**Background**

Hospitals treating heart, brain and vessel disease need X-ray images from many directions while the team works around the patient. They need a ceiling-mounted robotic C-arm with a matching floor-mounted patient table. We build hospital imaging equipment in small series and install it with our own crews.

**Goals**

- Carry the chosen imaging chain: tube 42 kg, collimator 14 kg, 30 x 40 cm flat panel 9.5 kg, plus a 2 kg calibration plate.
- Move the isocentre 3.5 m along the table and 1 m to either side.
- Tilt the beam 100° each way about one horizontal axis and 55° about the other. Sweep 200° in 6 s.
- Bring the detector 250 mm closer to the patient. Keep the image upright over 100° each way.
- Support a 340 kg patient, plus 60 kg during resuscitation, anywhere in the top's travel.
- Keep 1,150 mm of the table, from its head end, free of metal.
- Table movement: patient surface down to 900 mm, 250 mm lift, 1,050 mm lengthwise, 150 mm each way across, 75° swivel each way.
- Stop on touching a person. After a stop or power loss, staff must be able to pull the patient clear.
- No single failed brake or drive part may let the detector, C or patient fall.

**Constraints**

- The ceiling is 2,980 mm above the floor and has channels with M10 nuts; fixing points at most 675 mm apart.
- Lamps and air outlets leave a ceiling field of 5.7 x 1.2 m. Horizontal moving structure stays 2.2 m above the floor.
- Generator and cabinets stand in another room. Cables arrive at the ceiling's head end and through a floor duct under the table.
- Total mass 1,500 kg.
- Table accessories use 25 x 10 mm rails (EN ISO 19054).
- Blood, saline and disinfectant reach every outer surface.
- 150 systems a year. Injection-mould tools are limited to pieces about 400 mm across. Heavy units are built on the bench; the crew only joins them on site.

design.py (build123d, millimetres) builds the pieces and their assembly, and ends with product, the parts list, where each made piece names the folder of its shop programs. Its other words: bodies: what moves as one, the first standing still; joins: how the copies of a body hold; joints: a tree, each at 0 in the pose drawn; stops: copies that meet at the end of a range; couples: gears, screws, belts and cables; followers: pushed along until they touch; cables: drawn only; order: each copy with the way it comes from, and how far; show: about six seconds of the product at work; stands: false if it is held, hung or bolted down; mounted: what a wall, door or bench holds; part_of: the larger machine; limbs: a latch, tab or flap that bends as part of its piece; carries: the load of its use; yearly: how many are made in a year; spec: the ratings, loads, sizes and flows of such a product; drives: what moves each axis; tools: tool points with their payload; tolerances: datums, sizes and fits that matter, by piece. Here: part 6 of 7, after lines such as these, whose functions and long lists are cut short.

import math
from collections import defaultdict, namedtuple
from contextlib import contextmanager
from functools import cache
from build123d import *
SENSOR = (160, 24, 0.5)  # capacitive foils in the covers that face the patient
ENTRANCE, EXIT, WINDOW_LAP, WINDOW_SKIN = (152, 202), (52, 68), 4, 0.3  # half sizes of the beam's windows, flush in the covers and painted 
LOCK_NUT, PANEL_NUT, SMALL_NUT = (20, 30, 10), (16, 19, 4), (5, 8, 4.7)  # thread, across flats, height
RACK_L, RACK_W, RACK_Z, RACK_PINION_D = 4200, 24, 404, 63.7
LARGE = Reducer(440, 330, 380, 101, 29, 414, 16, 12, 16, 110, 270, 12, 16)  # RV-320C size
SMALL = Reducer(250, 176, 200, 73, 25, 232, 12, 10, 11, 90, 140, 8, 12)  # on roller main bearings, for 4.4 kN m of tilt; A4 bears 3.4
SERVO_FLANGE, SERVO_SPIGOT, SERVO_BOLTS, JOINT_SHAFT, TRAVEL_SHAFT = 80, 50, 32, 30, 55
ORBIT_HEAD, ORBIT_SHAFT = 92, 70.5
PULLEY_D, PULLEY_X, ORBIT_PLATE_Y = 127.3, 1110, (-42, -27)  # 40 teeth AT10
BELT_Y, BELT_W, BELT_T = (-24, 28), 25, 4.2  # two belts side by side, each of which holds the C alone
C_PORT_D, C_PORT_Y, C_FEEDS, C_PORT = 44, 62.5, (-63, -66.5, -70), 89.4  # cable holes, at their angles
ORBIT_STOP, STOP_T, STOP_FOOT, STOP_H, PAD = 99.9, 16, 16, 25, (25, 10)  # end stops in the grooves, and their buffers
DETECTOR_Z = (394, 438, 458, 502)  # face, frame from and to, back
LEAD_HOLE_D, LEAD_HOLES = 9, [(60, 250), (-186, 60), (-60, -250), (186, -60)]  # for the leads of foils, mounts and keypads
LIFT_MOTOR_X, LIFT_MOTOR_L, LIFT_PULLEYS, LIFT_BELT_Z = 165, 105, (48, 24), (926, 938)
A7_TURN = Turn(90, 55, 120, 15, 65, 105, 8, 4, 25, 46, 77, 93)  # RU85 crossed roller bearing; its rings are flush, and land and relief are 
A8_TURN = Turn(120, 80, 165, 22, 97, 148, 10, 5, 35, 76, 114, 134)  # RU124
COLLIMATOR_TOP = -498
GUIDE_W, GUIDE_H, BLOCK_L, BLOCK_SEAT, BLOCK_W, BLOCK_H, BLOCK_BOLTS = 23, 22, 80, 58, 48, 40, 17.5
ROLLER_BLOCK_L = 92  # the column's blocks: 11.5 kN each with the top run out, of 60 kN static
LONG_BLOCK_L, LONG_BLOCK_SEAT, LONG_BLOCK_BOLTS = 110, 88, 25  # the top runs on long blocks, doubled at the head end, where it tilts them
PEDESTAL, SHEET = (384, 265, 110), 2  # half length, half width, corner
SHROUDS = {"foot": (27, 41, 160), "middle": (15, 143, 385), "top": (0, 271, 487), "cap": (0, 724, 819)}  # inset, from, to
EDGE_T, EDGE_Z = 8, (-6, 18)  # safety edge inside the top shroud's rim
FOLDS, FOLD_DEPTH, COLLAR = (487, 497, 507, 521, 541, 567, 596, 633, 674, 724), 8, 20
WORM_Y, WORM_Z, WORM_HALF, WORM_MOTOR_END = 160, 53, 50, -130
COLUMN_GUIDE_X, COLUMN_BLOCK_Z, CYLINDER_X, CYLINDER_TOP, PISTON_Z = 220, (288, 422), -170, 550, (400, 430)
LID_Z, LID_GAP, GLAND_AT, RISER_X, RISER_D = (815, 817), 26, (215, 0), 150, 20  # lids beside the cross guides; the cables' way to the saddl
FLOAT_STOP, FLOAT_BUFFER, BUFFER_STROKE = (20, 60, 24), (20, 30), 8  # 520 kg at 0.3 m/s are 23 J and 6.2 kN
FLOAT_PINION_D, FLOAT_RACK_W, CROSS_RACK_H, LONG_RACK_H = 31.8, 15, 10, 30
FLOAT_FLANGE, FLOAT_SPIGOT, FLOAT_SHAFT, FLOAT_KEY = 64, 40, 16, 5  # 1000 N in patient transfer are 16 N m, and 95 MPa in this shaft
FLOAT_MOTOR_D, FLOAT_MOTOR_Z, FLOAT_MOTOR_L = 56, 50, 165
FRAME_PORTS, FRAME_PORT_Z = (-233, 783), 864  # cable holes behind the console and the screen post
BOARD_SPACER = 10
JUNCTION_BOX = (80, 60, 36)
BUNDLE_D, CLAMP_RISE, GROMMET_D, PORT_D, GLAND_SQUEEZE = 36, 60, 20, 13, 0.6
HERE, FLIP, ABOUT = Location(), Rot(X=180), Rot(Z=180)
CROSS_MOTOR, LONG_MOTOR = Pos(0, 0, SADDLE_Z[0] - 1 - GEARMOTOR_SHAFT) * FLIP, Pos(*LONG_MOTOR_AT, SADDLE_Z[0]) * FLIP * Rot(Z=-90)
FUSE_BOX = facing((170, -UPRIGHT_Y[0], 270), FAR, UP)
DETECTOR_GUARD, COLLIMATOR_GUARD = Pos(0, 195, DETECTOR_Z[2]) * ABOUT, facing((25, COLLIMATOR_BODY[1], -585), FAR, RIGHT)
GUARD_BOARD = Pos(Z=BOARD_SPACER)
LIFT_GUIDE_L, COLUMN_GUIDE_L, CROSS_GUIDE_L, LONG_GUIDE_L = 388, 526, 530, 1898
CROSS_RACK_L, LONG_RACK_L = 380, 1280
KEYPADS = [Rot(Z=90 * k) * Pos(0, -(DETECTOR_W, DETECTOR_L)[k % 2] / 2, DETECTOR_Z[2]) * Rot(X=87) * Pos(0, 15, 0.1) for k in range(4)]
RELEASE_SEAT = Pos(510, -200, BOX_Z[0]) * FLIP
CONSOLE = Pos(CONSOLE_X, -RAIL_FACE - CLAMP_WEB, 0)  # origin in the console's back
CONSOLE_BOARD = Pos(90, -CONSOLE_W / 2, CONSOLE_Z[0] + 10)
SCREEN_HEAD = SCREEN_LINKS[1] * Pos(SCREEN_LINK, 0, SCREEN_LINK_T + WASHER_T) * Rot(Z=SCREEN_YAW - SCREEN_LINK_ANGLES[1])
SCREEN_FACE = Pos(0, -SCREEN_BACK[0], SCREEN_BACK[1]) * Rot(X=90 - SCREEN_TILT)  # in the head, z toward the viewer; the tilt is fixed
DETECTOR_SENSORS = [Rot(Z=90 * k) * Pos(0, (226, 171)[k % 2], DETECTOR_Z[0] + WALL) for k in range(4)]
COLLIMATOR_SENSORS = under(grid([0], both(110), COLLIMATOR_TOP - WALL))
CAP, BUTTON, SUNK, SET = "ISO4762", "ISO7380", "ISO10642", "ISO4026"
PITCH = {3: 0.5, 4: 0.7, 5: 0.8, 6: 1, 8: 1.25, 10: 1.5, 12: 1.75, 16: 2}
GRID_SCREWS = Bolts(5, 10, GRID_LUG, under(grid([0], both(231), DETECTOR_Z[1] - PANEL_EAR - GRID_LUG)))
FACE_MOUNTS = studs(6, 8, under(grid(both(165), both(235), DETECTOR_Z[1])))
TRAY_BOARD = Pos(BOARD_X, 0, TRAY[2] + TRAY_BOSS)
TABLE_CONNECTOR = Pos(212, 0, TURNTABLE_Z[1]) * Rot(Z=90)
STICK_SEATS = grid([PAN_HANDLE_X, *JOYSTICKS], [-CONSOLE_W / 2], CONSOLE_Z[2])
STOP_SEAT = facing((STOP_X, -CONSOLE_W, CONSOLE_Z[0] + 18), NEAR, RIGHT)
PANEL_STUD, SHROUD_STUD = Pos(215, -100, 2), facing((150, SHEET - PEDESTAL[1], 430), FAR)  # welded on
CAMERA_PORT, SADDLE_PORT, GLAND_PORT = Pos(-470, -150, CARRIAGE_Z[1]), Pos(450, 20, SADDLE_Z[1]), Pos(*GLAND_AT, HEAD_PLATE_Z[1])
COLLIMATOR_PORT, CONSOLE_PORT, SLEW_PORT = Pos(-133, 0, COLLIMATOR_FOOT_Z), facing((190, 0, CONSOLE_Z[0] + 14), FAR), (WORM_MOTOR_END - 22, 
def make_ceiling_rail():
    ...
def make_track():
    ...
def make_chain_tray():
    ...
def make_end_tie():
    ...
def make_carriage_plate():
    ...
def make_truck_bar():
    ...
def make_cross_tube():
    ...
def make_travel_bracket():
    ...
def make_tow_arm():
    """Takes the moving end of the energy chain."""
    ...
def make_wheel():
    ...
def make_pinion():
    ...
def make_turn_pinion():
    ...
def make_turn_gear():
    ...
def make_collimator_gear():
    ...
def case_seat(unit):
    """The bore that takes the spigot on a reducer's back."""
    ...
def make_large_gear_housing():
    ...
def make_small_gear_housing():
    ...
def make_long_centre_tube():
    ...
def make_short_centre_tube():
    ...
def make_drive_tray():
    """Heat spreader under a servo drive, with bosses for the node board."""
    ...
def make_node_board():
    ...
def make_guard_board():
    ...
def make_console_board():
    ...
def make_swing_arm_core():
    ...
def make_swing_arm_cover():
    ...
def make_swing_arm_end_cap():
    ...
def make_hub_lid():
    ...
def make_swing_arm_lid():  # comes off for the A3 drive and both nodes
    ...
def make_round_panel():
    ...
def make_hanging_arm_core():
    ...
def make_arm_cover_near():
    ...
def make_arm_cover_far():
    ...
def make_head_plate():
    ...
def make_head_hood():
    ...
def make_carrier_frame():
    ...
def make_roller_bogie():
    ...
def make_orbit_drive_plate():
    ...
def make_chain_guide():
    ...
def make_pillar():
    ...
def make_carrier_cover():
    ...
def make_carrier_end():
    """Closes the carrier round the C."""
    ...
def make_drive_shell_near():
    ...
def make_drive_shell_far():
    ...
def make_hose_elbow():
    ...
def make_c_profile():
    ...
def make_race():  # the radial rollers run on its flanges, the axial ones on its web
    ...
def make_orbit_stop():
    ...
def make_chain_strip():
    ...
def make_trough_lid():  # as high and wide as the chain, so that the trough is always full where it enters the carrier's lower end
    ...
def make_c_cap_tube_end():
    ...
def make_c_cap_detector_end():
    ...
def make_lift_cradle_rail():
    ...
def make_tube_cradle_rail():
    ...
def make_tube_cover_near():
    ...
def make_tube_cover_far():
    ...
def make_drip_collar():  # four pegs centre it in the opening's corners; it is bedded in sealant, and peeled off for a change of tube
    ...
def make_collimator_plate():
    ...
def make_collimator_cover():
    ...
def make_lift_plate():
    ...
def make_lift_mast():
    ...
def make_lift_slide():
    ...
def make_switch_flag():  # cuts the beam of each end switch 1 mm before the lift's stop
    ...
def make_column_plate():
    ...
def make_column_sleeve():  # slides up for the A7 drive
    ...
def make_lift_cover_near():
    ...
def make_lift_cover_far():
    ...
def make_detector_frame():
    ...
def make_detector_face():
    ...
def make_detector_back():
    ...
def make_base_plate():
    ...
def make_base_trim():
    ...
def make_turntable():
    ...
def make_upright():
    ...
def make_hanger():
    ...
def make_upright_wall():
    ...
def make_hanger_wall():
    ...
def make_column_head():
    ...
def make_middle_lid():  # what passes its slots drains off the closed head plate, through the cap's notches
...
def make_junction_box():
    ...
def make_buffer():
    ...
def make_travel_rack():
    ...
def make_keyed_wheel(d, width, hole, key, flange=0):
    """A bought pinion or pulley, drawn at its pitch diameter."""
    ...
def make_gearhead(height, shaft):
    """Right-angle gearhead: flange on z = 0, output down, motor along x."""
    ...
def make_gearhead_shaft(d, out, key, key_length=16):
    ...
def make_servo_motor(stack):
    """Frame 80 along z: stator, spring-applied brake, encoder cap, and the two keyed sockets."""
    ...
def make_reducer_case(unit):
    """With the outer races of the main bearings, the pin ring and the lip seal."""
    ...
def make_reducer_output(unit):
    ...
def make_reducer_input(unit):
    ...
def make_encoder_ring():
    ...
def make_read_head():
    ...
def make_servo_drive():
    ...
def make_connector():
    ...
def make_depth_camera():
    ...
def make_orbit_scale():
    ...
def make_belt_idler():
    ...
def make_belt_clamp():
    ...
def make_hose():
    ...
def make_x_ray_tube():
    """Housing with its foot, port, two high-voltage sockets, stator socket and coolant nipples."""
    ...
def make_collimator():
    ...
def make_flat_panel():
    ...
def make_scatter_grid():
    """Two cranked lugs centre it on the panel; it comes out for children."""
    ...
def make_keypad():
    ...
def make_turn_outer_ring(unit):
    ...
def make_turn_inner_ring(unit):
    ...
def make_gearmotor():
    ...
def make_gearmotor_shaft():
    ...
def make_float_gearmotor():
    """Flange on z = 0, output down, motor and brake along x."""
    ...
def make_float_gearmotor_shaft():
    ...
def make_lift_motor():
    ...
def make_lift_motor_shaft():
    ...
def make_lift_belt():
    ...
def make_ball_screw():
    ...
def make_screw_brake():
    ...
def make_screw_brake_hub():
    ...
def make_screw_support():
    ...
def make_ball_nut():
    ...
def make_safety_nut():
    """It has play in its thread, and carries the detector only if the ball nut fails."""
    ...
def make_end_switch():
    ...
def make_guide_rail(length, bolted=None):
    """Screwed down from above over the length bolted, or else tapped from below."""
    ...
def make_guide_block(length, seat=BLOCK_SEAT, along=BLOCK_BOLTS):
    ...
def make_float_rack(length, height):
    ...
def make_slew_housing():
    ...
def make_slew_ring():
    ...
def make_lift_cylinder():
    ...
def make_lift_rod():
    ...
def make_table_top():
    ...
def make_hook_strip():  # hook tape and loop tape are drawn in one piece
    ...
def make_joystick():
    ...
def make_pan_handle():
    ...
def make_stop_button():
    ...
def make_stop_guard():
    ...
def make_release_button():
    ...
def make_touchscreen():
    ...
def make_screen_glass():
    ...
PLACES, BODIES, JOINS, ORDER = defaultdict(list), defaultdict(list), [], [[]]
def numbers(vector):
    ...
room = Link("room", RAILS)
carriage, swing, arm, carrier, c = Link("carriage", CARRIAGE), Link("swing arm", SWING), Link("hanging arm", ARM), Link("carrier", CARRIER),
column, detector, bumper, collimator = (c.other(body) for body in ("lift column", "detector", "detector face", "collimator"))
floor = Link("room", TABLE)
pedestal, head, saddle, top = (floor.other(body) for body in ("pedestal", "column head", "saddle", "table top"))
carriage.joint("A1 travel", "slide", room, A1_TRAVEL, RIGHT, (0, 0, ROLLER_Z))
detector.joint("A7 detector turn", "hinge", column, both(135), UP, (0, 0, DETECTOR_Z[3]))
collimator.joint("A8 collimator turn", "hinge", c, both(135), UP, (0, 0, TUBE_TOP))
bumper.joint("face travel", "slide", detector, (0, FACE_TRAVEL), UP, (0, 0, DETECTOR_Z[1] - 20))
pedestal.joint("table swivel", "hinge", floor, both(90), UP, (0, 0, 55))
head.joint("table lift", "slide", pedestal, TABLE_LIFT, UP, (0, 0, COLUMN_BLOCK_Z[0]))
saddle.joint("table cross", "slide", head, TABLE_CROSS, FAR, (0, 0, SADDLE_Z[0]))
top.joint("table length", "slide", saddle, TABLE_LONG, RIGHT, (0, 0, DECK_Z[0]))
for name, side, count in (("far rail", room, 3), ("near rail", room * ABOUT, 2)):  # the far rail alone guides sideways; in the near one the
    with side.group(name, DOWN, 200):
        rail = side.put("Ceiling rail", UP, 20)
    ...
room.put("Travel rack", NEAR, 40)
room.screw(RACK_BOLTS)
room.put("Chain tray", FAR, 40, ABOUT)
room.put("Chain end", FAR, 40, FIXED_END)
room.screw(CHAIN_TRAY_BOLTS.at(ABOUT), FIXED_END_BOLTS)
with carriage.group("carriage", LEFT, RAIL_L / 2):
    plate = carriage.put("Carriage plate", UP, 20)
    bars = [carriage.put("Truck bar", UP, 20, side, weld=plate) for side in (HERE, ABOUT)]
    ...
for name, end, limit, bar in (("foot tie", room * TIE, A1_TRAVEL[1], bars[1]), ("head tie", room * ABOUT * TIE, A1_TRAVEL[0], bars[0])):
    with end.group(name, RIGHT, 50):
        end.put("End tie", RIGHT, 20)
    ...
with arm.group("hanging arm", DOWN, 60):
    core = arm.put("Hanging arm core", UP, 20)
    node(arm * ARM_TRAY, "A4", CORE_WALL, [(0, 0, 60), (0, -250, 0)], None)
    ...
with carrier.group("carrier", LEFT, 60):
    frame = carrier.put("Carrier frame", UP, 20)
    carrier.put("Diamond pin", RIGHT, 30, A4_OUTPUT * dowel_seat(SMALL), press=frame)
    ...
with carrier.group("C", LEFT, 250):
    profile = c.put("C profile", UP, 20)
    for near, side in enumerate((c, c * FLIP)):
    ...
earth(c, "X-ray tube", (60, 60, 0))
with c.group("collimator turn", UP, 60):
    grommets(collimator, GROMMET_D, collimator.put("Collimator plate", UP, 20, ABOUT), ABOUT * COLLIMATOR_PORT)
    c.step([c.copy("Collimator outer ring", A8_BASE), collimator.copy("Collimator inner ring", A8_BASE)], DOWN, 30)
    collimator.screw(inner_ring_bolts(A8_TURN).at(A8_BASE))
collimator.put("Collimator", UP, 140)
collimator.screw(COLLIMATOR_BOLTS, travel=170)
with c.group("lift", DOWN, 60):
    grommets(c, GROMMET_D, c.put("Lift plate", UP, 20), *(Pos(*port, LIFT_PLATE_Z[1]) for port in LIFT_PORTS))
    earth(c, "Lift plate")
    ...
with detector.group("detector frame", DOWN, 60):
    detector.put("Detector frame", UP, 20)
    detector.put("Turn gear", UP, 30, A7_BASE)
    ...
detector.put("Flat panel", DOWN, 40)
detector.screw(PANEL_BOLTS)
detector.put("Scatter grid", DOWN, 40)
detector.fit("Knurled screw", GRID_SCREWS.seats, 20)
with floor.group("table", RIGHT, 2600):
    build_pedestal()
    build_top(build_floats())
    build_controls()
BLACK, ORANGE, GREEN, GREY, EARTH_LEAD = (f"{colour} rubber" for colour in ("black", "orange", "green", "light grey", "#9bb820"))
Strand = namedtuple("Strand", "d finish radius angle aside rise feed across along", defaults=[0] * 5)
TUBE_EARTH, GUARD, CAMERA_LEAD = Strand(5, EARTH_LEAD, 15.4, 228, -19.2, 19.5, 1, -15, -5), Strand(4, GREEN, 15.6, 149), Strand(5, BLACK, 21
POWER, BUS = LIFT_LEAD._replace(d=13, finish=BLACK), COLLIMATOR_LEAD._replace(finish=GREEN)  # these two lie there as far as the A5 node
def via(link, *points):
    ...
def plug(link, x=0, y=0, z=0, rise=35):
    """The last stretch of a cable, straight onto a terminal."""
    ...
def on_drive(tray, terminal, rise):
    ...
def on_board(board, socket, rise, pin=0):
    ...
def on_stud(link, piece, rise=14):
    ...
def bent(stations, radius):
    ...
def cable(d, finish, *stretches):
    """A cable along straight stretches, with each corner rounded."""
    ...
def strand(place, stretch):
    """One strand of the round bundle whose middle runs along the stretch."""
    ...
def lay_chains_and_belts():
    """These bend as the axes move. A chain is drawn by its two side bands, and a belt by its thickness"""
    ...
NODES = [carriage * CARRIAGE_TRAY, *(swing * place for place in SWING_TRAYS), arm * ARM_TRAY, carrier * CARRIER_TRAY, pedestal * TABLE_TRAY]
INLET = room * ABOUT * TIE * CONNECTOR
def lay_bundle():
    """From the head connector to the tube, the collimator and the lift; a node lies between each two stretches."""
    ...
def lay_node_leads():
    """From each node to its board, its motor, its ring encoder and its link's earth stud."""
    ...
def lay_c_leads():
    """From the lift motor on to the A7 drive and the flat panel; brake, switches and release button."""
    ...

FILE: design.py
def lay_guard_leads():
    """From foils, keypads and face mounts to the two guard boards."""
    board, under_frame, over_frame = detector * DETECTOR_GUARD * GUARD_BOARD, DETECTOR_Z[1] - 16, DETECTOR_Z[2] + 30
    cable(4, GREY, plug(detector, 60, 125, DETECTOR_Z[1], 50)[::-1], on_board(board, "guard lead", 19, 3))
    for k, (keypad, foil, hole, round_gear) in enumerate(zip(KEYPADS[2:] + KEYPADS[:2], DETECTOR_SENSORS, LEAD_HOLES, ([], [], [(-125, -60), (-125, 90)], []))):
        cable(2, BLACK, via(detector * keypad, (0, 0, 0), (0, 0, -16)), via(detector, *((x + 4, y, over_frame) for x, y in round_gear), *[(0, 232, over_frame)] * (k == 0)), on_board(board, f"keys {k + 1}", 20))
        cable(2, BLACK, via(bumper * foil, (60, 9, SENSOR[2]), (60, 9, 10)), via(detector, (*hole, under_frame), (*hole, over_frame), *((x, y, over_frame) for x, y in round_gear)), on_board(board, f"foil {k + 1}", 23))
    corners = [seat.position for seat in FACE_MOUNTS.seats]
    for a, b in ((1, 0), (0, 2), (2, 3)):  # both channels pass all four mounts
        out = Vector(corners[a].X + corners[b].X, corners[a].Y + corners[b].Y).normalized()
        cable(3, BLACK, via(detector, *(corners[k] + out * reach - (0, 0, 12) for k, reach in ((a, 9), (a, 21), (b, 21), (b, 9)))))
    (x, y, _), (hole_x, hole_y) = corners[3], LEAD_HOLES[0]
    cable(3, BLACK, via(detector, (x - 9, y, under_frame - 2), (x - 40, hole_y, under_frame - 2), (hole_x + 2.6, hole_y, under_frame - 2), (hole_x + 2.6, hole_y, over_frame)), on_board(board, "bumper", 20, 1))

    board, z = collimator * COLLIMATOR_GUARD * GUARD_BOARD, COLLIMATOR_TOP - 24
    cable(4, GREY, plug(collimator * COLLIMATOR_GUARD, -50, 20, 0, 28)[::-1], on_board(board, "guard lead", 17, 3))
    for k, (foil, round_box) in enumerate(zip(COLLIMATOR_SENSORS, ([(-70, -90, z), (-70, 90, z), (-45, 118, z - 6)], []))):
        cable(2, BLACK, via(collimator * foil, (-30, 0, SENSOR[2]), (-30, 0, 21)), via(collimator, *round_box), on_board(board, f"foil {k + 1}", 16))


def on_float_motor(link, x):
    return plug(link, FLOAT_MOTOR_L - x, 0, FLOAT_MOTOR_Z + FLOAT_MOTOR_D / 2, 28)

def lay_table_leads():
    tray, connector, fuses, fuse_top = NODES[-1], pedestal * TABLE_CONNECTOR, pedestal * FUSE_BOX, JUNCTION_BOX[2]
    cable(11, BLACK, plug(connector, -14, 10, 36, 75)[::-1], plug(fuses, -22, 18, fuse_top, 50))
    cable(4, BLACK, on_drive(tray, "screw brake", 90)[::-1], via(pedestal, (40, -80, 232), (CYLINDER_X, -80, 200), (CYLINDER_X, -50, 200)))
    cable(16, BLACK, via(floor, (0, 0, 0), (0, 0, 60)), via(pedestal, (0, 0, 200)), plug(connector, -38, 0, 36, 64))
    cable(POWER.d, BLACK, plug(connector, 28, -14, 36, 90)[::-1], on_drive(tray, "in", 84))
    cable(BUS.d, GREEN, plug(connector, 40, 0, 36, 30)[::-1], on_board(tray * TRAY_BOARD, "bus in", 48))
    for d, finish, terminal, y in ((8, ORANGE, "motor", -7), (6, GREEN, "encoder", 7)):
        cable(d, finish, on_drive(tray, terminal, 120)[::-1], via(pedestal, (40, y - 60, 400)), plug(pedestal, CYLINDER_X + 99, y, 355, 45))
    x, y = SLEW_PORT
    cable(6, BLACK, via(floor, (0.2 * x, 0.2 * y, 0), (0.45 * x, 0.45 * y, 4), (x, y, 4), (x, y, WORM_Z), (WORM_MOTOR_END, WORM_Y, WORM_Z)))

    def up_pedestal(k):
        """The k-th lead of the rolling loop along the far upright. Earth, Ethernet and battery come straight from the connector."""
        y = 120 - 8 * k
        start = plug(connector, 50, 23 - 8 * k, 36, 60)[::-1] if k in (2, 4, 5) else plug(fuses, 10 * k, -10, fuse_top, 30)[::-1]
        return start + via(pedestal, (228, y, 260 + 10 * k), (228, y, 510), (178, y, 510), (178, y, 330)) + via(head, (100, y, 330), (100, y, 630))

    def riser(k):
        """Through the head plate's gland, round a flat loop under the lid, and up through its slot and the saddle."""
        (x, y), z = GLAND_AT, 806
        middle = via(head, (165, y + 30, 670), (x, y, 670), (x, y, z), (x, y + 120, z), (RISER_X, y + 120, z)) + via(saddle, (RISER_X, 0, z), (RISER_X, 0, 872))
        return strand(Strand(0, BLACK, 5.6 * (k > 1), 72 * k), bent(middle, 18))

    def to_saddle(k):
        return up_pedestal(k) + riser(k)

    def into_box(dx, dy, z):
        x, y, _ = SADDLE_PORT.position + (dx, dy, 0)
        return via(saddle, (x, y, 872), (x, y, z))

    def under_deck(k, y, x):
        """Round the rolling loop between the guides, and on toward the foot end."""
        return to_saddle(k) + via(saddle, (-240 + y, y, 872)) + via(top, (-240 + y, 20 - y, 872), (x, 20 - y, 872))

    cross, length, button = head * CROSS_MOTOR, saddle * LONG_MOTOR, saddle * RELEASE_SEAT * FLIP
    cable(6, BLACK, up_pedestal(0), on_float_motor(cross, 50))
    cable(3.5, EARTH_LEAD, via(cross, (0, -FLOAT_MOTOR_D / 2, 70), (0, -60, 70)), on_stud(head, "Column head", 30))
    cable(6, BLACK, to_saddle(1), into_box(0, 3.5, 724), on_float_motor(length, 20))

    # The battery comes to the release button, whose two contacts each lift the brake of one float
    cable(4, ORANGE, to_saddle(5), into_box(-2.5, -2.5, 760), via(saddle, (430, -190, 760)), plug(button, -4, 0, 30, 28))
    cable(4, ORANGE, plug(button, 3, 3, 30, 18)[::-1], via(saddle, (550, -150, 750), (550, -20, 724)), on_float_motor(length, 55))
    cable(4, ORANGE, on_float_motor(cross, 62)[::-1], riser(6), into_box(2.5, -2.5, 750), via(saddle, (465, -150, 750)), plug(button, 2, -3, 30, 18))
    cable(3.5, EARTH_LEAD, under_deck(2, -22, 860), on_stud(top, "Deck", 16))
    console, screen = top * CONSOLE, top.other("screen") * SCREEN_HEAD * SCREEN_FACE
    board, (x0, x1) = console * CONSOLE_BOARD, FRAME_PORTS
    to_port = lambda x, end, z: via(top, (end, -20, 856), (end, -250, 856), (end - 70, -255, z), (x, -255, FRAME_PORT_Z), (x, -308, FRAME_PORT_Z))
    cable(5, GREY, under_deck(3, -30, 950), to_port(x0, 950, 858), via(console * CONSOLE_PORT, (0, 0, 18), (0, 0, -34)), via(board, (85, 8, 32)), on_board(board, "table", 32, 3))
    cable(5, GREY, under_deck(4, -38, 942), to_port(x1, 942, 866), via(top, (x1 + 57, -299, 880), (x1 + 57, -299, 1030)), plug(screen * FLIP, 70, 0, 0, 25))
    for k, seat in enumerate(STICK_SEATS):
        cable(2.5, BLACK, via(console * seat, (0, 0, -24), (0, 3 * k - 8, -35)), on_board(board, f"stick {k + 1}", 22, 2))
    cable(4, BLACK, via(console * STOP_SEAT, (0, 0, SHEET - 36), (0, 0, -52)), on_board(board, "stop", 24, 2))
    x, y, z = SHROUD_STUD.position.X + 10, 10 - PEDESTAL[1], FOLDS[0] - COLLAR - 12
    for side in (head, head * ABOUT):
        rim = SHROUDS["top"][1] + EDGE_Z[1]
        cable(3, BLACK, via(side, (x, y - 3, rim), (x, y - 3, 400), (x, y, z - 12), (x, y, z + 12), (x, y + 3, 500), (x, y + 3, 640), (100, -235, 660), (100, -160, 660), (0, -70, 735), (0, -FLOAT_MOTOR_D / 2, 735)))
        cable(3, EARTH_LEAD, via(side, (x - 7, y - 4, SHROUD_STUD.position.Z + 3), (x, y, z - 12)))  # a core of the edge's lead
    cable(TUBE_EARTH.d, EARTH_LEAD, via(head, (x - 12, y, SHROUD_STUD.position.Z + 4), (x - 12, y, z + 12), (x - 12, y + 5, 500), (x - 12, y + 5, 610), (120, -200, 640), (150, -150, 640), (150, 120, 640)), on_stud(head, "Column head", 60))  # for the bonding pin


lay_bundle()
lay_chains_and_belts()
lay_node_leads()
lay_c_leads()
lay_guard_leads()
lay_table_leads()


if __name__ == "__main__":
    assembly = Compound(children=[
        *[at * make_ceiling_rail() for at in PLACES["Ceiling rail"]],  # Ceiling rail
        *[at * make_track() for at in PLACES["Track"]],  # Track
        *[at * make_chain_tray() for at in PLACES["Chain tray"]],  # Chain tray
        *[at * make_end_tie() for at in PLACES["End tie"]],  # End tie
        *[at * make_carriage_plate() for at in PLACES["Carriage plate"]],  # Carriage plate
        *[at * make_truck_bar() for at in PLACES["Truck bar"]],  # Truck bar
        *[at * make_cross_tube() for at in PLACES["Cross tube"]],  # Cross tube
        *[at * make_travel_bracket() for at in PLACES["Travel bracket"]],  # Travel bracket
        *[at * make_tow_arm() for at in PLACES["Tow arm"]],  # Tow arm
        *[at * make_wheel() for at in PLACES["Wheel"]],  # Wheel
        *[at * make_pinion() for at in PLACES["Pinion"]],  # Pinion
        *[at * make_turn_pinion() for at in PLACES["Turn pinion"]],  # Turn pinion
        *[at * make_turn_gear() for at in PLACES["Turn gear"]],  # Turn gear
        *[at * make_collimator_gear() for at in PLACES["Collimator gear"]],  # Collimator gear
        *[at * make_large_gear_housing() for at in PLACES["Large gear housing"]],  # Large gear housing
        *[at * make_small_gear_housing() for at in PLACES["Small gear housing"]],  # Small gear housing
        *[at * make_long_centre_tube() for at in PLACES["Long centre tube"]],  # Long centre tube
        *[at * make_short_centre_tube() for at in PLACES["Short centre tube"]],  # Short centre tube
        *[at * make_drive_tray() for at in PLACES["Drive tray"]],  # Drive tray
        *[at * make_node_board() for at in PLACES["Node board"]],  # Node board
        *[at * make_guard_board() for at in PLACES["Guard board"]],  # Guard board
        *[at * make_console_board() for at in PLACES["Console board"]],  # Console board
        *[at * make_swing_arm_core() for at in PLACES["Swing arm core"]],  # Swing arm core
        *[at * make_swing_arm_cover() for at in PLACES["Swing arm cover"]],  # Swing arm cover
        *[at * make_swing_arm_end_cap() for at in PLACES["Swing arm end cap"]],  # Swing arm end cap
        *[at * make_hub_lid() for at in PLACES["Hub lid"]],  # Hub lid
        *[at * make_swing_arm_lid() for at in PLACES["Swing arm lid"]],  # Swing arm lid
        *[at * make_round_panel() for at in PLACES["Round panel"]],  # Round panel
        *[at * make_hanging_arm_core() for at in PLACES["Hanging arm core"]],  # Hanging arm core
        *[at * make_arm_cover_near() for at in PLACES["Arm cover near"]],  # Arm cover near
        *[at * make_arm_cover_far() for at in PLACES["Arm cover far"]],  # Arm cover far
        *[at * make_head_plate() for at in PLACES["Head plate"]],  # Head plate
        *[at * make_head_hood() for at in PLACES["Head hood"]],  # Head hood
        *[at * make_carrier_frame() for at in PLACES["Carrier frame"]],  # Carrier frame
        *[at * make_roller_bogie() for at in PLACES["Roller bogie"]],  # Roller bogie
        *[at * make_orbit_drive_plate() for at in PLACES["Orbit drive plate"]],  # Orbit drive plate
        *[at * make_chain_guide() for at in PLACES["Chain guide"]],  # Chain guide
        *[at * make_pillar() for at in PLACES["Pillar"]],  # Pillar
        *[at * make_carrier_cover() for at in PLACES["Carrier cover"]],  # Carrier cover
        *[at * make_carrier_end() for at in PLACES["Carrier end"]],  # Carrier end
        *[at * make_drive_shell_near() for at in PLACES["Drive shell near"]],  # Drive shell near
        *[at * make_drive_shell_far() for at in PLACES["Drive shell far"]],  # Drive shell far
        *[at * make_hose_elbow() for at in PLACES["Hose elbow"]],  # Hose elbow
        *[at * make_c_profile() for at in PLACES["C profile"]],  # C profile
        *[at * make_race() for at in PLACES["Race"]],  # Race
        *[at * make_orbit_stop() for at in PLACES["Orbit stop"]],  # Orbit stop
        *[at * make_chain_strip() for at in PLACES["Chain strip"]],  # Chain strip
        *[at * make_trough_lid() for at in PLACES["Trough lid"]],  # Trough lid
        *[at * make_c_cap_tube_end() for at in PLACES["C cap tube end"]],  # C cap tube end
        *[at * make_c_cap_detector_end() for at in PLACES["C cap detector end"]],  # C cap detector end
        *[at * make_lift_cradle_rail() for at in PLACES["Lift cradle rail"]],  # Lift cradle rail
        *[at * make_tube_cradle_rail() for at in PLACES["Tube cradle rail"]],  # Tube cradle rail
        *[at * make_tube_cover_near() for at in PLACES["Tube cover near"]],  # Tube cover near
        *[at * make_tube_cover_far() for at in PLACES["Tube cover far"]],  # Tube cover far
        *[at * make_drip_collar() for at in PLACES["Drip collar"]],  # Drip collar
        *[at * make_collimator_plate() for at in PLACES["Collimator plate"]],  # Collimator plate
        *[at * make_collimator_cover() for at in PLACES["Collimator cover"]],  # Collimator cover
        *[at * make_lift_plate() for at in PLACES["Lift plate"]],  # Lift plate
        *[at * make_lift_mast() for at in PLACES["Lift mast"]],  # Lift mast
        *[at * make_lift_slide() for at in PLACES["Lift slide"]],  # Lift slide
        *[at * make_switch_flag() for at in PLACES["Switch flag"]],  # Switch flag
        *[at * make_column_plate() for at in PLACES["Column plate"]],  # Column plate
        *[at * make_column_sleeve() for at in PLACES["Column sleeve"]],  # Column sleeve
        *[at * make_lift_cover_near() for at in PLACES["Lift cover near"]],  # Lift cover near
        *[at * make_lift_cover_far() for at in PLACES["Lift cover far"]],  # Lift cover far
        *[at * make_detector_frame() for at in PLACES["Detector frame"]],  # Detector frame
        *[at * make_detector_face() for at in PLACES["Detector face"]],  # Detector face
        *[at * make_detector_back() for at in PLACES["Detector back"]],  # Detector back
        *[at * make_base_plate() for at in PLACES["Base plate"]],  # Base plate
        *[at * make_base_trim() for at in PLACES["Base trim"]],  # Base trim
        *[at * make_turntable() for at in PLACES["Turntable"]],  # Turntable
        *[at * make_upright() for at in PLACES["Upright"]],  # Upright
        *[at * make_upright_wall() for at in PLACES["Upright wall"]],  # Upright wall
        *[at * make_hanger() for at in PLACES["Hanger"]],  # Hanger
        *[at * make_hanger_wall() for at in PLACES["Hanger wall"]],  # Hanger wall
        *[at * make_column_head() for at in PLACES["Column head"]],  # Column head
        *[at * make_head_end_lid() for at in PLACES["Head end lid"]],  # Head end lid
        *[at * make_middle_lid() for at in PLACES["Middle lid"]],  # Middle lid
        *[at * make_foot_end_lid() for at in PLACES["Foot end lid"]],  # Foot end lid
        *[at * make_shroud_post() for at in PLACES["Shroud post"]],  # Shroud post
        *[at * make_foot_shroud_near() for at in PLACES["Foot shroud near"]],  # Foot shroud near
        *[at * make_foot_shroud_far() for at in PLACES["Foot shroud far"]],  # Foot shroud far
        *[at * make_middle_shroud() for at in PLACES["Middle shroud"]],  # Middle shroud
        *[at * make_top_shroud() for at in PLACES["Top shroud"]],  # Top shroud
        *[at * make_column_cap_near() for at in PLACES["Column cap near"]],  # Column cap near
        *[at * make_column_cap_far() for at in PLACES["Column cap far"]],  # Column cap far
        *[at * make_bellows() for at in PLACES["Bellows"]],  # Bellows
        *[at * make_saddle() for at in PLACES["Saddle"]],  # Saddle
        *[at * make_stop_dog() for at in PLACES["Stop dog"]],  # Stop dog
        *[at * make_float_stop() for at in PLACES["Float stop"]],  # Float stop
        *[at * make_seam_strap() for at in PLACES["Seam strap"]],  # Seam strap
        *[at * make_drive_box() for at in PLACES["Drive box"]],  # Drive box
        *[at * make_box_flap() for at in PLACES["Box flap"]],  # Box flap
        *[at * make_deck() for at in PLACES["Deck"]],  # Deck
        *[at * make_frame_side_far() for at in PLACES["Frame side far"]],  # Frame side far
        *[at * make_frame_side_near() for at in PLACES["Frame side near"]],  # Frame side near
        *[at * make_frame_end() for at in PLACES["Frame end"]],  # Frame end
        *[at * make_foot_cover() for at in PLACES["Foot cover"]],  # Foot cover
        *[at * make_side_rail() for at in PLACES["Side rail"]],  # Side rail
        *[at * make_foot_rail() for at in PLACES["Foot rail"]],  # Foot rail
        *[at * make_rail_block() for at in PLACES["Rail block"]],  # Rail block
        *[at * make_rail_standoff() for at in PLACES["Rail standoff"]],  # Rail standoff
        *[at * make_mattress() for at in PLACES["Mattress"]],  # Mattress
        *[at * make_mattress_cover() for at in PLACES["Mattress cover"]],  # Mattress cover
        *[at * make_mattress_base() for at in PLACES["Mattress base"]],  # Mattress base
        *[at * make_head_rest() for at in PLACES["Head rest"]],  # Head rest
        *[at * make_rail_clamp() for at in PLACES["Rail clamp"]],  # Rail clamp
        *[at * make_console_top() for at in PLACES["Console top"]],  # Console top
        *[at * make_console_base() for at in PLACES["Console base"]],  # Console base
        *[at * make_guard_post() for at in PLACES["Guard post"]],  # Guard post
        *[at * make_guard_bar() for at in PLACES["Guard bar"]],  # Guard bar
        *[at * make_screen_post() for at in PLACES["Screen post"]],  # Screen post
        *[at * make_screen_link() for at in PLACES["Screen link"]],  # Screen link
        *[at * make_screen_head() for at in PLACES["Screen head"]],  # Screen head
        *[at * make_dowel(24) for at in PLACES["Dowel"]],  # Dowel
        *[at * make_diamond_pin() for at in PLACES["Diamond pin"]],  # Diamond pin
        *[at * make_washer(44, 8.5) for at in PLACES["Thrust washer"]],  # Thrust washer
        *[at * make_washer(16, 8.2) for at in PLACES["Disc spring"]],  # Disc spring
        *[at * make_stud(5, 10, 8) for at in PLACES["Earth stud"]],  # Earth stud
        *[at * make_stud(4, 8, 6, 0) for at in PLACES["Weld stud"]],  # Weld stud
        *[at * make_bonding_pin() for at in PLACES["Bonding pin"]],  # Bonding pin
        *[at * make_stud(6, *PAD) for at in PLACES["Stop buffer"]],  # Stop buffer
        *[at * make_stud(6, *FLOAT_BUFFER) for at in PLACES["Float buffer"]],  # Float buffer
        *[at * make_stud(5, 16, 10, GRID_SCREWS.length) for at in PLACES["Knurled screw"]],  # Knurled screw
        *[at * make_stud(8, 12, 4) for at in PLACES["Screw plug"]],  # Screw plug
        *[at * make_lip_seal() for at in PLACES["Lip seal"]],  # Lip seal
        *[at * make_o_ring(case_seat(LARGE)) for at in PLACES["Large O-ring"]],  # Large O-ring
        *[at * make_o_ring(case_seat(SMALL)) for at in PLACES["Small O-ring"]],  # Small O-ring
        *[at * make_o_ring(SERVO_SPIGOT) for at in PLACES["Motor O-ring"]],  # Motor O-ring
        *[at * make_nut(*SMALL_NUT) for at in PLACES["Nut M5"]],  # Nut M5
        *[at * make_nut(*LOCK_NUT) for at in PLACES["Lock nut"]],  # Lock nut
        *[at * make_nut(*PANEL_NUT) for at in PLACES["Panel nut"]],  # Panel nut
        *[at * make_grommet(PORT_D, 2) for at in PLACES["Grommet 13"]],  # Grommet 13
        *[at * make_grommet(GROMMET_D, 2) for at in PLACES["Grommet 20"]],  # Grommet 20
        *[at * make_grommet(RISER_D + 4, 2) for at in PLACES["Grommet 24"]],  # Grommet 24
        *[at * make_grommet(C_PORT_D, 0) for at in PLACES["Grommet 44"]],  # Grommet 44
        *[at * make_cable_gland() for at in PLACES["Cable gland"]],  # Cable gland
        *[at * make_bundle_clamp() for at in PLACES["Bundle clamp"]],  # Bundle clamp
        *[at * make_proximity_sensor() for at in PLACES["Proximity sensor"]],  # Proximity sensor
        *[at * make_safety_edge() for at in PLACES["Safety edge"]],  # Safety edge
        *[at * make_groove_edge() for at in PLACES["Groove edge"]],  # Groove edge
        *[at * make_channel_edge() for at in PLACES["Channel edge"]],  # Channel edge
        *[at * make_groove_lip() for at in PLACES["Groove lip"]],  # Groove lip
        *[at * make_upper_channel_lip() for at in PLACES["Upper channel lip"]],  # Upper channel lip
        *[at * make_lower_channel_lip() for at in PLACES["Lower channel lip"]],  # Lower channel lip
        *[at * make_seam_gasket(-1) for at in PLACES["Nose gasket"]],  # Nose gasket
        *[at * make_seam_gasket(1) for at in PLACES["Tail gasket"]],  # Tail gasket
        *[at * make_beam_window(ENTRANCE) for at in PLACES["Entrance window"]],  # Entrance window
        *[at * make_beam_window(EXIT) for at in PLACES["Exit window"]],  # Exit window
        *[at * make_face_mount() for at in PLACES["Face mount"]],  # Face mount
        *[at * make_face_plunger() for at in PLACES["Face plunger"]],  # Face plunger
        *[at * make_panel_clip(15) for at in PLACES["Panel clip 15"]],  # Panel clip 15
        *[at * make_panel_clip(18) for at in PLACES["Panel clip 18"]],  # Panel clip 18
        *[at * make_panel_clip(22) for at in PLACES["Panel clip 22"]],  # Panel clip 22
        *[at * make_panel_clip(34) for at in PLACES["Panel clip 34"]],  # Panel clip 34
        *[at * make_panel_clip(41) for at in PLACES["Panel clip 41"]],  # Panel clip 41
        *[at * make_spacer(14) for at in PLACES["Spacer 14"]],  # Spacer 14
        *[at * make_spacer(22) for at in PLACES["Spacer 22"]],  # Spacer 22
        *[at * make_spacer(25) for at in PLACES["Spacer 25"]],  # Spacer 25
        *[at * make_spacer(45) for at in PLACES["Spacer 45"]],  # Spacer 45
        *[at * make_spacer(55) for at in PLACES["Spacer 55"]],  # Spacer 55
        *[at * make_spacer(125) for at in PLACES["Spacer 125"]],  # Spacer 125
        *[at * make_spacer(BOARD_SPACER, 3, 5.5, 6, 8) for at in PLACES["Board spacer"]],  # Board spacer
        *[at * make_pot_magnet() for at in PLACES["Pot magnet"]],  # Pot magnet
        *[at * make_light_ring() for at in PLACES["Light ring"]],  # Light ring
        *[at * make_combined_roller() for at in PLACES["Combined roller"]],  # Combined roller
        *[at * make_eccentric_bush() for at in PLACES["Eccentric bush"]],  # Eccentric bush
        *[at * make_side_roller() for at in PLACES["Side roller"]],  # Side roller
        *[at * make_buffer() for at in PLACES["Buffer"]],  # Buffer
        *[at * make_chain_end() for at in PLACES["Chain end"]],  # Chain end
        *[at * make_orbit_chain_end() for at in PLACES["Orbit chain end"]],  # Orbit chain end
        *[at * make_travel_rack() for at in PLACES["Travel rack"]],  # Travel rack
        *[at * make_keyed_wheel(RACK_PINION_D, RACK_W, 22, 6) for at in PLACES["Travel pinion"]],  # Travel pinion
        *[at * make_keyed_wheel(PULLEY_D, BELT_Y[1] - BELT_Y[0] + 1, 22, 6) for at in PLACES["Orbit pinion"]],  # Orbit pinion
        *[at * make_belt_idler() for at in PLACES["Belt idler"]],  # Belt idler
        *[at * make_belt_clamp() for at in PLACES["Belt clamp"]],  # Belt clamp
        *[at * make_gearhead(80, 14) for at in PLACES["Joint gearhead"]],  # Joint gearhead
        *[at * make_gearhead_shaft(14, JOINT_SHAFT, 5) for at in PLACES["Joint gearhead shaft"]],  # Joint gearhead shaft
        *[at * make_servo_motor(105) for at in PLACES["Joint motor"]],  # Joint motor
        *[at * make_gearhead(120, 22) for at in PLACES["Travel gearhead"]],  # Travel gearhead
        *[at * make_gearhead_shaft(22, TRAVEL_SHAFT, 6) for at in PLACES["Travel gearhead shaft"]],  # Travel gearhead shaft
        *[at * make_servo_motor(105) for at in PLACES["Travel motor"]],  # Travel motor
        *[at * make_gearhead(ORBIT_HEAD, 22) for at in PLACES["Orbit gearhead"]],  # Orbit gearhead
        *[at * make_gearhead_shaft(22, ORBIT_SHAFT, 6, 50) for at in PLACES["Orbit gearhead shaft"]],  # Orbit gearhead shaft
        *[at * make_servo_motor(105) for at in PLACES["Orbit motor"]],  # Orbit motor
        *[at * make_reducer_case(LARGE) for at in PLACES["Large reducer case"]],  # Large reducer case
        *[at * make_reducer_output(LARGE) for at in PLACES["Large reducer output"]],  # Large reducer output
        *[at * make_reducer_input(LARGE) for at in PLACES["Large reducer input"]],  # Large reducer input
        *[at * make_reducer_case(SMALL) for at in PLACES["Small reducer case"]],  # Small reducer case
        *[at * make_reducer_output(SMALL) for at in PLACES["Small reducer output"]],  # Small reducer output
        *[at * make_reducer_input(SMALL) for at in PLACES["Small reducer input"]],  # Small reducer input
        *[at * make_encoder_ring() for at in PLACES["Encoder ring"]],  # Encoder ring
        *[at * make_orbit_scale() for at in PLACES["Orbit scale"]],  # Orbit scale
        *[at * make_read_head() for at in PLACES["Read head"]],  # Read head
        *[at * make_servo_drive() for at in PLACES["Servo drive"]],  # Servo drive
        *[at * make_connector() for at in PLACES["Connector"]],  # Connector
        *[at * make_junction_box() for at in PLACES["Junction box"]],  # Junction box
        *[at * make_junction_box() for at in PLACES["Converter"]],  # Converter
        *[at * make_junction_box() for at in PLACES["Fuse box"]],  # Fuse box
        *[at * make_depth_camera() for at in PLACES["Depth camera"]],  # Depth camera
        *[at * make_hose() for at in PLACES["Hose"]],  # Hose
        *[at * make_x_ray_tube() for at in PLACES["X-ray tube"]],  # X-ray tube
        *[at * make_collimator() for at in PLACES["Collimator"]],  # Collimator
        *[at * make_flat_panel() for at in PLACES["Flat panel"]],  # Flat panel
        *[at * make_scatter_grid() for at in PLACES["Scatter grid"]],  # Scatter grid
        *[at * make_keypad() for at in PLACES["Keypad"]],  # Keypad
        *[at * make_turn_outer_ring(A7_TURN) for at in PLACES["Turn outer ring"]],  # Turn outer ring
        *[at * make_turn_inner_ring(A7_TURN) for at in PLACES["Turn inner ring"]],  # Turn inner ring
        *[at * make_turn_outer_ring(A8_TURN) for at in PLACES["Collimator outer ring"]],  # Collimator outer ring
        *[at * make_turn_inner_ring(A8_TURN) for at in PLACES["Collimator inner ring"]],  # Collimator inner ring
        *[at * make_gearmotor() for at in PLACES["Gearmotor"]],  # Gearmotor
        *[at * make_gearmotor_shaft() for at in PLACES["Gearmotor shaft"]],  # Gearmotor shaft
        *[at * make_float_gearmotor() for at in PLACES["Float gearmotor"]],  # Float gearmotor
        *[at * make_float_gearmotor_shaft() for at in PLACES["Float gearmotor shaft"]],  # Float gearmotor shaft
        *[at * make_lift_motor() for at in PLACES["Lift motor"]],  # Lift motor
        *[at * make_lift_motor_shaft() for at in PLACES["Lift motor shaft"]],  # Lift motor shaft
        *[at * make_keyed_wheel(LIFT_PULLEYS[0], 12, 12, 4) for at in PLACES["Screw pulley"]],  # Screw pulley
        *[at * make_keyed_wheel(LIFT_PULLEYS[1], 12, 11, 4, 3) for at in PLACES["Motor pulley"]],  # Motor pulley
        *[at * make_lift_belt() for at in PLACES["Lift belt"]],  # Lift belt
        *[at * make_ball_screw() for at in PLACES["Ball screw"]],  # Ball screw
        *[at * make_screw_support() for at in PLACES["Screw support"]],  # Screw support
        *[at * make_ball_nut() for at in PLACES["Ball nut"]],  # Ball nut
        *[at * make_safety_nut() for at in PLACES["Safety nut"]],  # Safety nut
        *[at * make_screw_brake() for at in PLACES["Screw brake"]],  # Screw brake
        *[at * make_screw_brake_hub() for at in PLACES["Screw brake hub"]],  # Screw brake hub
        *[at * make_end_switch() for at in PLACES["End switch"]],  # End switch

        *[at * make_guide_rail(LIFT_GUIDE_L, LIFT_GUIDE_L - 50) for at in PLACES["Lift guide"]],  # Lift guide
        *[at * make_guide_rail(COLUMN_GUIDE_L, COLUMN_GUIDE_L) for at in PLACES["Column guide"]],  # Column guide
        *[at * make_guide_rail(CROSS_GUIDE_L, CROSS_GUIDE_L) for at in PLACES["Cross guide"]],  # Cross guide
        *[at * make_guide_rail(LONG_GUIDE_L) for at in PLACES["Length guide"]],  # Length guide
        *[at * make_guide_block(BLOCK_L) for at in PLACES["Guide block"]],  # Guide block
        *[at * make_guide_block(LONG_BLOCK_L, LONG_BLOCK_SEAT, LONG_BLOCK_BOLTS) for at in PLACES["Long guide block"]],  # Long guide block
        *[at * make_guide_block(ROLLER_BLOCK_L) for at in PLACES["Roller block"]],  # Roller block
        *[at * make_float_rack(CROSS_RACK_L, CROSS_RACK_H) for at in PLACES["Cross rack"]],  # Cross rack
        *[at * make_float_rack(LONG_RACK_L, LONG_RACK_H) for at in PLACES["Length rack"]],  # Length rack
        *[at * make_keyed_wheel(FLOAT_PINION_D, 14, FLOAT_SHAFT, FLOAT_KEY) for at in PLACES["Float pinion"]],  # Float pinion
        *[at * make_slew_housing() for at in PLACES["Slew housing"]],  # Slew housing
        *[at * make_slew_ring() for at in PLACES["Slew ring"]],  # Slew ring
        *[at * make_lift_cylinder() for at in PLACES["Lift cylinder"]],  # Lift cylinder
        *[at * make_lift_rod() for at in PLACES["Lift rod"]],  # Lift rod
        *[at * make_table_top() for at in PLACES["Table top"]],  # Table top
        *[at * make_hook_strip() for at in PLACES["Hook strip"]],  # Hook strip
        *[at * make_joystick() for at in PLACES["Joystick"]],  # Joystick
        *[at * make_pan_handle() for at in PLACES["Pan handle"]],  # Pan handle
        *[at * make_stop_button() for at in PLACES["Stop button"]],  # Stop button
        *[at * make_stop_guard() for at in PLACES["Stop guard"]],  # Stop guard
        *[at * make_release_button() for at in PLACES["Release button"]],  # Release button
        *[at * make_touchscreen() for at in PLACES["Touchscreen"]],  # Touchscreen
        *[at * make_screen_glass() for at in PLACES["Screen glass"]],  # Screen glass
        *[at * make_screw(SUNK, 4, 12) for at in PLACES["Countersunk screw M4x12"]],  # Countersunk screw M4x12
        *[at * make_screw(SUNK, 4, 25) for at in PLACES["Countersunk screw M4x25"]],  # Countersunk screw M4x25
        *[at * make_screw(SUNK, 5, 20) for at in PLACES["Countersunk screw M5x20"]],  # Countersunk screw M5x20
        *[at * make_screw(SUNK, 5, 30) for at in PLACES["Countersunk screw M5x30"]],  # Countersunk screw M5x30
        *[at * make_screw(SUNK, 5, 40) for at in PLACES["Countersunk screw M5x40"]],  # Countersunk screw M5x40
        *[at * make_screw(SUNK, 6, 25) for at in PLACES["Countersunk screw M6x25"]],  # Countersunk screw M6x25
        *[at * make_screw(SUNK, 6, 40) for at in PLACES["Countersunk screw M6x40"]],  # Countersunk screw M6x40
        *[at * make_screw(SUNK, 8, 40) for at in PLACES["Countersunk screw M8x40"]],  # Countersunk screw M8x40
        *[at * make_screw(SET, 5, 12) for at in PLACES["Set screw M5x12"]],  # Set screw M5x12
        *[at * make_screw(SET, 6, 12) for at in PLACES["Set screw M6x12"]],  # Set screw M6x12
        *[at * make_screw(CAP, 3, 6) for at in PLACES["Cap screw M3x6"]],  # Cap screw M3x6
        *[at * make_screw(CAP, 3, 8) for at in PLACES["Cap screw M3x8"]],  # Cap screw M3x8
        *[at * make_screw(CAP, 3, 12) for at in PLACES["Cap screw M3x12"]],  # Cap screw M3x12
        *[at * make_screw(CAP, 4, 10) for at in PLACES["Cap screw M4x10"]],  # Cap screw M4x10
        *[at * make_screw(CAP, 4, 12) for at in PLACES["Cap screw M4x12"]],  # Cap screw M4x12
        *[at * make_screw(CAP, 4, 16) for at in PLACES["Cap screw M4x16"]],  # Cap screw M4x16
        *[at * make_screw(CAP, 4, 20) for at in PLACES["Cap screw M4x20"]],  # Cap screw M4x20
        *[at * make_screw(CAP, 4, 25) for at in PLACES["Cap screw M4x25"]],  # Cap screw M4x25
        *[at * make_screw(CAP, 5, 16) for at in PLACES["Cap screw M5x16"]],  # Cap screw M5x16
        *[at * make_screw(CAP, 5, 20) for at in PLACES["Cap screw M5x20"]],  # Cap screw M5x20
        *[at * make_screw(CAP, 5, 25) for at in PLACES["Cap screw M5x25"]],  # Cap screw M5x25
        *[at * make_screw(CAP, 5, 30) for at in PLACES["Cap screw M5x30"]],  # Cap screw M5x30
        *[at * make_screw(CAP, 5, 35) for at in PLACES["Cap screw M5x35"]],  # Cap screw M5x35
        *[at * make_screw(CAP, 5, 45) for at in PLACES["Cap screw M5x45"]],  # Cap screw M5x45
        *[at * make_screw(CAP, 5, 55) for at in PLACES["Cap screw M5x55"]],  # Cap screw M5x55
        *[at * make_screw(CAP, 6, 16) for at in PLACES["Cap screw M6x16"]],  # Cap screw M6x16
        *[at * make_screw(CAP, 6, 20) for at in PLACES["Cap screw M6x20"]],  # Cap screw M6x20
        *[at * make_screw(CAP, 6, 25) for at in PLACES["Cap screw M6x25"]],  # Cap screw M6x25
        *[at * make_screw(CAP, 6, 30) for at in PLACES["Cap screw M6x30"]],  # Cap screw M6x30
        *[at * make_screw(CAP, 6, 35) for at in PLACES["Cap screw M6x35"]],  # Cap screw M6x35
        *[at * make_screw(CAP, 8, 25) for at in PLACES["Cap screw M8x25"]],  # Cap screw M8x25
        *[at * make_screw(CAP, 8, 30) for at in PLACES["Cap screw M8x30"]],  # Cap screw M8x30
        *[at * make_screw(CAP, 8, 35) for at in PLACES["Cap screw M8x35"]],  # Cap screw M8x35
        *[at * make_screw(CAP, 8, 40) for at in PLACES["Cap screw M8x40"]],  # Cap screw M8x40
        *[at * make_screw(CAP, 8, 60) for at in PLACES["Cap screw M8x60"]],  # Cap screw M8x60
        *[at * make_screw(CAP, 8, 65) for at in PLACES["Cap screw M8x65"]],  # Cap screw M8x65
        *[at * make_screw(CAP, 8, 90) for at in PLACES["Cap screw M8x90"]],  # Cap screw M8x90
        *[at * make_screw(CAP, 10, 30) for at in PLACES["Cap screw M10x30"]],  # Cap screw M10x30
        *[at * make_screw(CAP, 10, 35) for at in PLACES["Ceiling bolt"]],  # Ceiling bolt
        *[at * make_screw(CAP, 10, 35) for at in PLACES["Cap screw M10x35"]],  # Cap screw M10x35
        *[at * make_screw(CAP, 10, 90) for at in PLACES["Cap screw M10x90"]],  # Cap screw M10x90
        *[at * make_screw(CAP, 12, 40) for at in PLACES["Cap screw M12x40"]],  # Cap screw M12x40
        *[at * make_screw(CAP, 12, 55) for at in PLACES["Cap screw M12x55"]],  # Cap screw M12x55
        *[at * make_screw(CAP, 12, 110) for at in PLACES["Cap screw M12x110"]],  # Cap screw M12x110
        *[at * make_screw(CAP, 16, 45) for at in PLACES["Cap screw M16x45"]],  # Cap screw M16x45
        *[at * make_screw(BUTTON, 4, 8) for at in PLACES["Button screw M4x8"]],  # Button screw M4x8
        *[at * make_screw(BUTTON, 4, 10) for at in PLACES["Button screw M4x10"]],  # Button screw M4x10
        *[at * make_screw(BUTTON, 5, 8) for at in PLACES["Button screw M5x8"]],  # Button screw M5x8
        *[at * make_screw(BUTTON, 5, 12) for at in PLACES["Button screw M5x12"]],  # Button screw M5x12
        *[at * make_screw(BUTTON, 5, 25) for at in PLACES["Button screw M5x25"]],  # Button screw M5x25
        *[at * make_screw(BUTTON, 6, 25) for at in PLACES["Button screw M6x25"]],  # Button screw M6x25
        *[at * make_screw(BUTTON, 8, 16) for at in PLACES["Button screw M8x16"]],  # Button screw M8x16
    ])

# ================================================================ Product

AL, EXTRUDED, CASTING = "aluminium 6061-T6", "aluminium 6063-T6", "aluminium A356"
S235, S355, C45, SHEET_STEEL, INOX = "mild steel S235", "structural steel S355", "steel C45", "steel DC01", "stainless steel 304"
ABS, NYLON = "ABS V0", "PA12"
WHITE, DARK, COVER, ANODISED = "#dcdde8 paint", "#6b6d78 paint", "#dcdde8 plastic", "aluminium"

JOINT_SERVO = "servo gearmotor 320 V 1 kW 3.2 N m with 24 V brake of 5 N m, multi-turn absolute encoder and 2:1 bevel gearbox"
TRAVEL_SERVO = "servo gearmotor 320 V 750 W 2.4 N m with 24 V brake of 3.2 N m, multi-turn absolute encoder and 30:1 bevel planetary gearbox"
ORBIT_SERVO = "servo gearmotor 320 V 750 W 2.4 N m with 24 V brake of 3.2 N m, multi-turn absolute encoder and 40:1 bevel planetary gearbox on taper roller bearings"
LIFT_SERVO = "servo motor 48 V 200 W 0.64 N m with brake, multi-turn absolute encoder and built-in drive with safe direction and rescue input"
GEARMOTOR = "servo gearmotor 48 V 60 W 5 N m with brake, multi-turn absolute encoder, built-in drive and 50:1 planetary gearbox"
LARGE_REDUCER = "hollow cycloidal reducer RV-320C, 35.61:1, with main bearings and seals"
SMALL_REDUCER = "hollow cycloidal reducer 250 mm, 1100 N m, 55:1, with roller main bearings for 4.4 kN m and seals"
TRAVEL_SET, FLOAT_SET = "rack and pinion set, module 2, helical", "rack and pinion set, module 1.5, hardened"
BALL_SCREW, SCREW_BRAKE = "ball screw 16 x 5 with nut, safety nut and fixed bearing", "spring-applied brake 24 V 7 W, 1.3 N m, with keyed hub"
TURN_BEARING, BEAM_BEARING = "crossed roller bearing RU85, 55 x 120 x 15", "crossed roller bearing RU124, 80 x 165 x 22"
SLEW_DRIVE, LIFT_CYLINDER = "worm slew drive on a crossed roller bearing of 270 mm, with 48 V 100 W servo motor, brake, multi-turn absolute encoder and built-in drive", "electric cylinder 10 kN x 300 with safety nut, spring-applied 24 V brake of 16 N m on its screw, floating rod flange, and 320 V 750 W servo with brake and multi-turn absolute encoder"
TOUCHSCREEN = "15 inch touch panel computer 22 W, Gigabit Ethernet with PoE, VESA 75"
FLOAT_SERVO = "servo gearmotor 48 V 100 W 0.32 N m with 24 V brake of 1.3 N m and release input, multi-turn absolute encoder, built-in drive and 25:1 bevel planetary gearbox for 40 N m on taper roller bearings"
FACE_SWITCH = "sprung plunger switch, 10 N to 15 N over 7 mm, two break contacts, on M6 stud, with clip socket"


def made(name, material, finish, **words):
    return {"folder": name.lower().replace(" ", "_"), "material": material, "finish": finish, **words}


def bought(name, grams, finish, threads=(), **words):
    ends = [{**thread, "from": numbers(thread["from"]), "to": numbers(thread["to"])} for thread in threads]
    return {"bought": name, "grams": grams, "finish": finish, **({"threads": ends} if ends else {}), **words}


def fine(male, size, pitch, start, end):
    return [{"male": male, "d": size, "pitch": pitch, "from": (0, 0, start), "to": (0, 0, end)}]


def stud(size, length):
    return fine(True, size, PITCH[size], 0, -length)


PANEL_THREAD = fine(True, 16, 1, -2, -12)
PIECES = {
    "Ceiling rail": made("Ceiling rail", EXTRUDED, ANODISED),
    "Track": made("Track", "hardened shaft steel", "steel"),
    "Chain tray": made("Chain tray", EXTRUDED, ANODISED),
    "End tie": made("End tie", AL, WHITE),
    "Carriage plate": made("Carriage plate", S355, WHITE),
    "Truck bar": made("Truck bar", S355, WHITE),
    "Cross tube": made("Cross tube", S235, WHITE),
    "Travel bracket": made("Travel bracket", S355, WHITE),
    "Tow arm": made("Tow arm", S355, WHITE),
    "Wheel": made("Wheel", C45, "blackened steel"),
    "Pinion": made("Pinion", C45, "blackened steel"),
    "Turn pinion": made("Turn pinion", C45, "blackened steel"),
    "Turn gear": made("Turn gear", C45, "blackened steel"),
    "Collimator gear": made("Collimator gear", C45, "blackened steel"),
    "Large gear housing": made("Large gear housing", AL, ANODISED),
    "Small gear housing": made("Small gear housing", AL, ANODISED),
    "Long centre tube": made("Long centre tube", AL, ANODISED),
    "Short centre tube": made("Short centre tube", AL, ANODISED),
    "Drive tray": made("Drive tray", AL, ANODISED),
    "Node board": made("Node board", "FR4", "green plastic"),
    "Guard board": made("Guard board", "FR4", "green plastic"),
    "Console board": made("Console board", "FR4", "green plastic"),
    "Swing arm core": made("Swing arm core", CASTING, "aluminium"),
    "Swing arm cover": made("Swing arm cover", ABS, COVER),
    "Swing arm end cap": made("Swing arm end cap", ABS, COVER),
    "Hub lid": made("Hub lid", ABS, COVER),
    "Swing arm lid": made("Swing arm lid", ABS, COVER),
    "Round panel": made("Round panel", SHEET_STEEL, WHITE),
    "Hanging arm core": made("Hanging arm core", CASTING, "aluminium"),
    "Arm cover near": made("Arm cover near", ABS, COVER),
    "Arm cover far": made("Arm cover far", ABS, COVER),
    "Head plate": made("Head plate", ABS, COVER),
    "Head hood": made("Head hood", ABS, COVER),
    "Carrier frame": made("Carrier frame", CASTING, WHITE),
    "Roller bogie": made("Roller bogie", S355, "zinc steel"),
    "Orbit drive plate": made("Orbit drive plate", AL, ANODISED),
    "Chain guide": made("Chain guide", AL, ANODISED),
    "Pillar": made("Pillar", AL, ANODISED),
    "Carrier cover": made("Carrier cover", ABS, COVER),
    "Carrier end": made("Carrier end", ABS, COVER),
    "Drive shell near": made("Drive shell near", ABS, "#4a4c55 plastic"),
    "Drive shell far": made("Drive shell far", ABS, "#4a4c55 plastic"),
    "Hose elbow": made("Hose elbow", CASTING, WHITE),
    "C profile": made("C profile", EXTRUDED, WHITE),
    "Race": made("Race", "stainless steel 420", "stainless steel"),
    "Orbit stop": made("Orbit stop", S355, WHITE),
    "Chain strip": made("Chain strip", "spring steel", "steel"),
    "Trough lid": made("Trough lid", EXTRUDED, WHITE),
    "C cap tube end": made("C cap tube end", ABS, COVER),
    "C cap detector end": made("C cap detector end", ABS, COVER),
    "Lift cradle rail": made("Lift cradle rail", AL, ANODISED),
    "Tube cradle rail": made("Tube cradle rail", AL, ANODISED),
    "Tube cover near": made("Tube cover near", ABS, COVER),
    "Tube cover far": made("Tube cover far", ABS, COVER),
    "Drip collar": made("Drip collar", "rubber EPDM", "#4a4c55 rubber"),
    "Groove lip": made("Groove lip", "rubber EPDM", "#dcdde8 rubber"),
    "Upper channel lip": made("Upper channel lip", "rubber EPDM", "#dcdde8 rubber"),
    "Lower channel lip": made("Lower channel lip", "rubber EPDM", "#dcdde8 rubber"),
    "Collimator plate": made("Collimator plate", AL, DARK),
    "Collimator cover": made("Collimator cover", ABS, COVER),
    "Lift plate": made("Lift plate", AL, ANODISED),
    "Lift mast": made("Lift mast", AL, ANODISED),
    "Lift slide": made("Lift slide", AL, ANODISED),
    "Switch flag": made("Switch flag", INOX, "stainless steel"),
    "Column plate": made("Column plate", AL, ANODISED),
    "Column sleeve": made("Column sleeve", EXTRUDED, WHITE),
    "Lift cover near": made("Lift cover near", ABS, COVER),
    "Lift cover far": made("Lift cover far", ABS, COVER),
    "Detector frame": made("Detector frame", AL, DARK),
    "Detector face": made("Detector face", ABS, COVER),
    "Detector back": made("Detector back", ABS, COVER),
    "Base plate": made("Base plate", S235, "grey paint"),
    "Base trim": made("Base trim", ABS, COVER),
    "Turntable": made("Turntable", S235, "zinc steel"),
    "Upright": made("Upright", S235, "zinc steel"),
    "Upright wall": made("Upright wall", S235, "zinc steel"),
    "Hanger": made("Hanger", S235, "zinc steel"),
    "Hanger wall": made("Hanger wall", S235, "zinc steel"),
    "Column head": made("Column head", S235, "zinc steel"),
    "Head end lid": made("Head end lid", ABS, COVER),
    "Middle lid": made("Middle lid", AL, ANODISED),
    "Foot end lid": made("Foot end lid", ABS, COVER),
    "Shroud post": made("Shroud post", AL, ANODISED),
    "Foot shroud near": made("Foot shroud near", SHEET_STEEL, WHITE),
    "Foot shroud far": made("Foot shroud far", SHEET_STEEL, WHITE),
    "Middle shroud": made("Middle shroud", SHEET_STEEL, WHITE),
    "Top shroud": made("Top shroud", SHEET_STEEL, WHITE),
    "Column cap near": made("Column cap near", SHEET_STEEL, WHITE),
    "Column cap far": made("Column cap far", SHEET_STEEL, WHITE),
    "Bellows": made("Bellows", "PVC", COVER),
    "Saddle": made("Saddle", S355, "zinc steel"),
    "Stop dog": made("Stop dog", S355, "zinc steel"),
    "Float stop": made("Float stop", S355, "zinc steel"),
    "Seam strap": made("Seam strap", S235, "zinc steel"),
    "Drive box": made("Drive box", ABS, COVER),
    "Box flap": made("Box flap", ABS, COVER),
    "Deck": made("Deck", AL, ANODISED),
    "Frame side far": made("Frame side far", EXTRUDED, WHITE),
    "Frame side near": made("Frame side near", EXTRUDED, WHITE),
    "Frame end": made("Frame end", AL, WHITE),
    "Foot cover": made("Foot cover", "aluminium 5052-H32", WHITE),
    "Side rail": made("Side rail", INOX, "stainless steel"),
    "Foot rail": made("Foot rail", INOX, "stainless steel"),
    "Rail block": made("Rail block", INOX, "stainless steel"),
    "Rail standoff": made("Rail standoff", INOX, "stainless steel"),
    "Mattress": made("Mattress", "foam", "#b4b4c2 plastic"),
    "Mattress cover": made("Mattress cover", "fabric", "#b4b4c2 plastic"),
    "Mattress base": made("Mattress base", "fabric", "#b4b4c2 plastic"),
    "Head rest": made("Head rest", "foam", COVER),
    "Rail clamp": made("Rail clamp", AL, ANODISED),
    "Console top": made("Console top", AL, WHITE),
    "Console base": made("Console base", AL, WHITE),
    "Guard post": made("Guard post", AL, WHITE),
    "Guard bar": made("Guard bar", INOX, "stainless steel"),
